**Hand-over after the toolroom visit: small granite surface plate**

The customer runs toolrooms and inspection benches. Their fitters need a flat reference on the bench itself, so that work and a height gauge can stand on it together. Their small iron plates rust, and every knock raises a burr that lifts the next job. They want a granite surface plate, 5,000 a year.

**Measuring face**
- Grade B to GGG-P-463c for its size, with the standard's load of 50 lb per square foot at the centre. That load may bend the plate by half the flatness tolerance at most.
- Their calibration lab ignores a 25 mm border along each edge. Inside it they need at least 230 x 160 mm.
- Lamps can leave the top 1 °C warmer than the underside. This may bow the face by 2 µm at most over its diagonal.

**On the bench**
- The free space is 350 x 260 mm.
- Bench tops are steel or wood, up to 1 mm out of flat, and wet with oil and coolant. The plate must not rock, or be twisted by the bench.
- A 3 kg height gauge may stand anywhere, with its centre of mass 40 mm or more in from the edges. The plate must not tip.
- It must stay put under a sideways push of 25 N at the top.

**Handling**
- One person moves it: 20 kg at most.
- No edge that a hand touches may be sharp, and the edges should survive ordinary knocks.
- Nothing is ever clamped to it.

The room is kept near 20 °C. Processes and suppliers are open.

---

## What the face and the bench ask for

The face needs area, flatness and little else. The bench is the harder neighbour: uneven, oily and short of space. Four cases follow from the brief:

- **Central load.** A 12 x 9 in top is 0.75 square foot, so the standard's load is 37.5 lb, or 167 N.
- **Gauge near a corner.** 3 kg is 29 N, 40 mm in from two edges.
- **Sideways push.** 25 N at the height of the top.
- **Heat.** The top is 1 °C warmer than the underside.

## How large, and how thick

The border takes 50 mm off each direction, and the free space caps the outside. Thickness is squeezed between heat and mass. A plate with a temperature difference through it bows by expansion x difference x diagonal² / (8 x thickness). I take 6 µm per metre and degree for the stone, and a density of 3.0 g/cm³.

| Option | Result | Verdict |
|---|---|---|
| 12 x 8 in | 255 x 153 mm inside the border | Too narrow |
| **12 x 9 in** | 255 x 179 mm inside the border | Chosen |
| 18 x 12 in | 457 mm long | Does not fit the bench |
| 2 in thick | Bows about 2.1 µm | Over the limit |
| **3 in thick** | Bows about 1.4 µm, 15.9 kg as a plain block | Chosen |
| 4 in thick | 21.2 kg | Too heavy |

The stone is therefore 304.8 x 228.6 x 76.2 mm. Bending does not settle the thickness. Take the stone as a beam on the 244 mm between the supports, with a modulus of 65 GPa and as weak all along as at its finger recesses. It bends 167 x 244³ / (48 x 65,000 x 6.8 million) = 0.11 µm under the central load. Shear adds about 0.03 µm.

Nothing is clamped to the plate, so it has no ledges, slots or inserts. The top is unbroken, and only a finger recess opens the foot of each long side.

## Standing on a bench that is not flat

| Support | On this bench | Verdict |
|---|---|---|
| Bare underside | Rests on whatever is high, and can rock | Rejected |
| Four pads | Three carry and the fourth hangs or rocks | Rejected |
| **Three pads** | All three find the bench, however uneven | Chosen |

Two pads stand near one end and the third on the centre line near the other. Each is 10% of the length in from its end, and the pair is 10% of the width in from the sides. From the centre of the plate they are at (−121.9, ±91.4) and (121.9, 0) mm.

The pads hold the stone 3 mm off the bench. The worst place is a corner beside the single pad. With the bench 1 mm high under the far pad of the pair and low under the other two, that corner drops 0.7 mm. If the bench is also 1 mm high there, 1.7 mm of the gap is used and the stone still hangs free. The gap also lets room air reach the underside.

## What three pads cost in tipping

The line from the single pad to one of the pair passes 43 mm from the plate's centre. A gauge at its worst permitted place stands 66 mm outside that line. The weight of 150 N holds it down until the gauge reaches 150 x 43 / 66 = 98 N, more than three times the customer's gauge.

The 25 N push can act at the same time. The two together give 29 x 66 + 25 x 79 = 3,890 N mm, against 150 x 43 = 6,450 N mm from the weight.

Pads 21% in from the edges would stand close to the points where the sag of the overhangs balances the sag of the span. In a block this thick that gains only hundredths of a micrometre. The same loads would then give 29 x 78 + 25 x 79 = 4,240 N mm against 150 x 31 = 4,650 N mm, which leaves only 9% against tipping. At 10% the plate is also steadier under a hand: the load that tips the very corner is about 55 N instead of 36 N.

## Pads that carry, grip and stay in place

Stone and central load together weigh 317 N, and the single pad takes half, 159 N. The gauge at its worst place adds 28 N and the push 8 N, which makes about 195 N. On a 25 mm disc of 491 mm² that is 0.40 MPa.

This pad carries 20 kg, more than many stock stick-on feet are rated for. The pads are therefore cut from sheet: hard nitrile rubber, 90 Shore A, which resists oil and has an adhesive back. They are 4 mm thick. What little they give under load tilts the work and the gauge together, so it does not enter a reading.

Each pad sits in a round seat 25.5 mm across and 1 mm deep in the underside. The seat places the pad within 0.25 mm without marking out. Its wall stops the pad from creeping if the adhesive gives under repeated pushes.

## Room for the fingers

The pads leave 3 mm under the stone, too low for fingers. With a plain underside the user would have to raise one edge before lifting, and 16 kg could come down on the fingers. An arched recess is therefore ground into the underside at the middle of each long side, 25 mm high and 166 mm long at the foot.

With the gap, it leaves 28 mm above the bench at its middle and 22 mm at the outer fingers, 42 mm to either side. On the worst bench 20 mm is left there, about the thickness of a thick finger, so the plate can be set down with the hands still in it. The roof runs in level to 25 mm from the side, then slopes down to the underside and stops the fingertips. The lip where the fingers bear has an 8 mm radius. The other edges of the recess are blunt, over 120°, and honed.

The two recesses take out 0.6 kg. That leaves 15.3 kg, or 150 N, to resist tipping.

## Stone that chips and does not burr

A blow knocks a chip out of granite and leaves the face around it true. I choose a fine-grained black stone. It is among the denser ones, and here weight is what resists tipping.

A sharp edge would chip first, so all twelve edges have a 2.5 mm radius. It leaves a flat top of 299.8 x 223.6 mm, well outside the certified area.

## Making 5,000 plates and 15,000 pads

| Piece | Count | Material | Process | What it asks of the shape |
|---|---|---|---|---|
| Plate | 1 | Granite | Sawn with diamond blades, ground wet on all faces, seats milled, finger recesses ground with a formed wheel, edges rounded with a profiled wheel, sides and recesses honed, top lapped | A plain box with open faces, one radius on all outer edges, flat-floored seats, recesses that one wheel can reach from below, no holes in the top |
| Support pad | 3 | Rubber NBR | Cut from adhesive-backed material on a steel-rule die | A flat disc in one sheet thickness |

The underside is ground first and becomes the datum for the top. The seats are sunk in the same set-up. The recesses are ground and the edges rounded before lapping, so no later wheel can chip the finished face. No finished parts are bought: the stone and the adhesive-backed rubber come in as stock.

## From lap to bench

1. Grind the stone, sink the seats, grind the finger recesses and round the edges.
2. Hone the sides and recesses, let the stone settle at 20 °C and lap the top.
3. Wash and dry the stone, and degrease the seats.
4. Press the three pads into their seats from below.
5. Survey the top on its own pads, then cover and pack.

The pads go on after lapping, so the lap works on bare stone. On the pads the stone sags by an estimated 0.1 µm under its own weight.

## Check against the customer's list

| Target | Verdict |
|---|---|
| Grade B: at this size 5.1 µm flatness, 2.8 µm repeat reading, Ra 1.6 µm | To be tested on every plate by survey |
| Central load bends it by half the tolerance at most, 2.5 µm | Met: about 0.14 µm |
| 230 x 160 mm inside the border | Met: 254.8 x 178.6 mm |
| 2 µm bow at 1 °C | To be tested; estimate 1.4 µm |
| Fits 350 x 260 mm | Met: 304.8 x 228.6 mm; room for the hands beside it still to be settled with the customer |
| No rocking or twisting, bench 1 mm out of flat | Met: three points, about 1.3 mm of air left at the worst corner |
| 3 kg gauge does not tip it | Met: 98 N needed, 29 N applied; about 40% in hand when the 25 N push acts as well |
| Stays put at 25 N | To be tested on an oily bench; needs a friction coefficient of 0.17 |
| Oil and coolant | Stone and nitrile suit them; adhesive to be tested |
| 20 kg at most | Met: 15.3 kg nominal, about 15.8 kg in stone of 3.1 g/cm³ |
| No sharp edges, survives knocks | 2.5 mm radius on all twelve outer edges, 8 mm on the lips of the recesses; the blunt points where the rounds meet at the eight corners, the blunt edges at the foot of the recesses, and knocks, to be tested |
| 5,000 a year | Not costed; lapping time needs proving |

**Weak spots**
- About 55 N on the very tip of a corner beside the single pad lifts the opposite pad, so a hand leaning there will tip the plate. Heavy work belongs over the triangle of the pads. A hard lean drops that corner about 3 mm on to the bench; that a tall gauge on the plate does not topple then is to be tested on a sample before the first delivery.
- Away from the recesses the gap is still only 3 mm, and the stone can pinch a finger there. The plate is to be lifted and set down by its recesses alone.
- In the middle of the free space, only about 16 mm is left beside each long side, less than a thick finger. Whatever stands close to these sides must be moved away before the plate is lifted or set down. Whether it can be is still to be asked of the customer; if not, a narrower plate has to be worked out before release, with its tipping.

design.py (build123d, millimetres) builds the pieces and their assembly, and ends with product, the parts list, where each made piece names the folder of its shop programs. Its other words: bodies: what moves as one, the first standing still; joins: how the copies of a body hold; order: each copy with the way it comes from, and how far; carries: the load of its use; yearly: how many are made in a year; spec: the ratings, loads, sizes and flows of such a product.

FILE: design.py
"""Black granite surface plate, 12 x 9 x 3 in, no ledges, finger recesses, on three support pads."""

from build123d import *


# Plate. The top is the work face, GGG-P-463c Grade B: lapped flat within 5 um, Ra 1.6 um at most.
LENGTH = 12 * IN
WIDTH = 9 * IN
THICKNESS = 3 * IN
EDGE_RADIUS = 2.5  # on all twelve edges, against chipping
RATED_LOAD = 167  # N at the centre: 50 lb a square foot

# Three-point support: an uneven bench can neither rock nor twist the plate.
# Heavy work belongs over the pads' triangle: about 55 N tips a corner beside the single pad.
PAD_DIAMETER = 25
PAD_THICKNESS = 4
PAD_INSET = 0.10  # of length and width: further in, the plate tips more easily
PAD_X = LENGTH * (0.5 - PAD_INSET)
PAD_Y = WIDTH * (0.5 - PAD_INSET)
PAD_PLACES = [(-PAD_X, -PAD_Y), (-PAD_X, PAD_Y), (PAD_X, 0)]

# A shallow seat in the underside places each pad, and holds it when the plate is pushed along.
SEAT_DIAMETER = PAD_DIAMETER + 0.5
SEAT_DEPTH = 1
AIR_GAP = PAD_THICKNESS - SEAT_DEPTH  # between the stone and the bench

# Finger recesses: an arch under the middle of each long side, ground by a formed wheel.
RECESS_HEIGHT = 25  # at the middle: fingers stay clear of the bench as the plate is set down
RECESS_REACH = 25  # level roof in from the side, then a 45 degree slope to the underside
RECESS_LIP = 8  # radius where the fingers bear
WHEEL_RADIUS = 150
WHEEL_AXIS = RECESS_HEIGHT - THICKNESS / 2 - WHEEL_RADIUS  # height from the stone's centre


def make_plate():
    """Solid stone about its centre; the rounded edges run through and meet in mitres."""
    with BuildPart() as plate:
        # Block with rounded upright corners
        with BuildSketch():
            RectangleRounded(LENGTH, WIDTH, EDGE_RADIUS)
        extrude(amount=THICKNESS / 2, both=True)
        # Long edges
        with BuildSketch(Plane.YZ):
            RectangleRounded(WIDTH, THICKNESS, EDGE_RADIUS)
        extrude(amount=LENGTH, both=True, mode=Mode.INTERSECT)
        # Short edges
        with BuildSketch(Plane.XZ):
            RectangleRounded(LENGTH, THICKNESS, EDGE_RADIUS)
        extrude(amount=WIDTH, both=True, mode=Mode.INTERSECT)
        # Pad seats
        with BuildSketch(Plane.XY.offset(-THICKNESS / 2)):
            with Locations(*PAD_PLACES):
                Circle(SEAT_DIAMETER / 2)
        extrude(amount=SEAT_DEPTH, mode=Mode.SUBTRACT)
        # Finger recesses: the wheel's form runs a little past the side and the underside
        outer = WIDTH / 2 + 0.5
        inner = WIDTH / 2 - RECESS_REACH
        rim = RECESS_HEIGHT + 5
        for side in (1, -1):
            # Drawn outwards and down from the wheel's axis
            with BuildSketch(Plane(origin=(0, 0, WHEEL_AXIS), x_dir=(0, side, 0), z_dir=(-side, 0, 0))):
                with BuildLine():
                    Polyline(
                        (outer, WHEEL_RADIUS + RECESS_LIP),
                        (outer, WHEEL_RADIUS - rim),
                        (inner - rim, WHEEL_RADIUS - rim),
                        (inner, WHEEL_RADIUS),
                        (outer - RECESS_LIP, WHEEL_RADIUS),
                    )
                    CenterArc((outer - RECESS_LIP, WHEEL_RADIUS + RECESS_LIP), RECESS_LIP, -90, 90)
                make_face()
            revolve(axis=Axis((0, 0, WHEEL_AXIS), (0, 1, 0)), mode=Mode.SUBTRACT)
    return plate.part


def make_support_pad():
    """Disc of hard, oil-resistant rubber sheet, 90 Shore A, with an adhesive back."""
    with BuildPart() as pad:
        with BuildSketch():
            Circle(PAD_DIAMETER / 2)
        extrude(amount=PAD_THICKNESS)
    return pad.part


if __name__ == "__main__":
    plate, pad = make_plate(), make_support_pad()
    assembly = Compound(children=[
        Location((0, 0, AIR_GAP + THICKNESS / 2)) * plate,  # Plate-1
        *[Location(place) * pad for place in PAD_PLACES],  # Support pad
    ])

PADS = [f"Support pad-{n + 1}" for n in range(len(PAD_PLACES))]

product = {
    "name": "Granite surface plate",
    "yearly": 5000,
    "pieces": {
        "Plate": {"folder": "plate", "material": "granite", "finish": "black granite"},
        # The sheet is a hard grade of NBR, 90 Shore A
        "Support pad": {"folder": "support_pad", "material": "rubber NBR", "finish": "black rubber"},
    },
    "bodies": {"plate": ["Plate-1", *PADS]},
    "joins": [[name, "Plate-1", "glue"] for name in PADS],
    # The pads go on after lapping: on them the stone sags about 0.1 um by its own weight.
    "order": [
        {"put": ["Plate-1"]},
        {"put": PADS, "from": [0, 0, -1], "travel": 20},
    ],
    "carries": [{"on": ["Plate-1"], "newtons": RATED_LOAD}],
    "spec": {
        "size": [LENGTH, WIDTH, AIR_GAP + THICKNESS],
        "grams": 15300,  # nominal: 14.5 to 16 kg with the stone's density
        "mates": [["Plate-1", "GGG-P-463c Grade B work face"]],
        "loads": [{"on": "Plate-1", "newtons": RATED_LOAD, "way": [0, 0, -1],
                   "at": [0, 0, AIR_GAP + THICKNESS]}],
    },
}
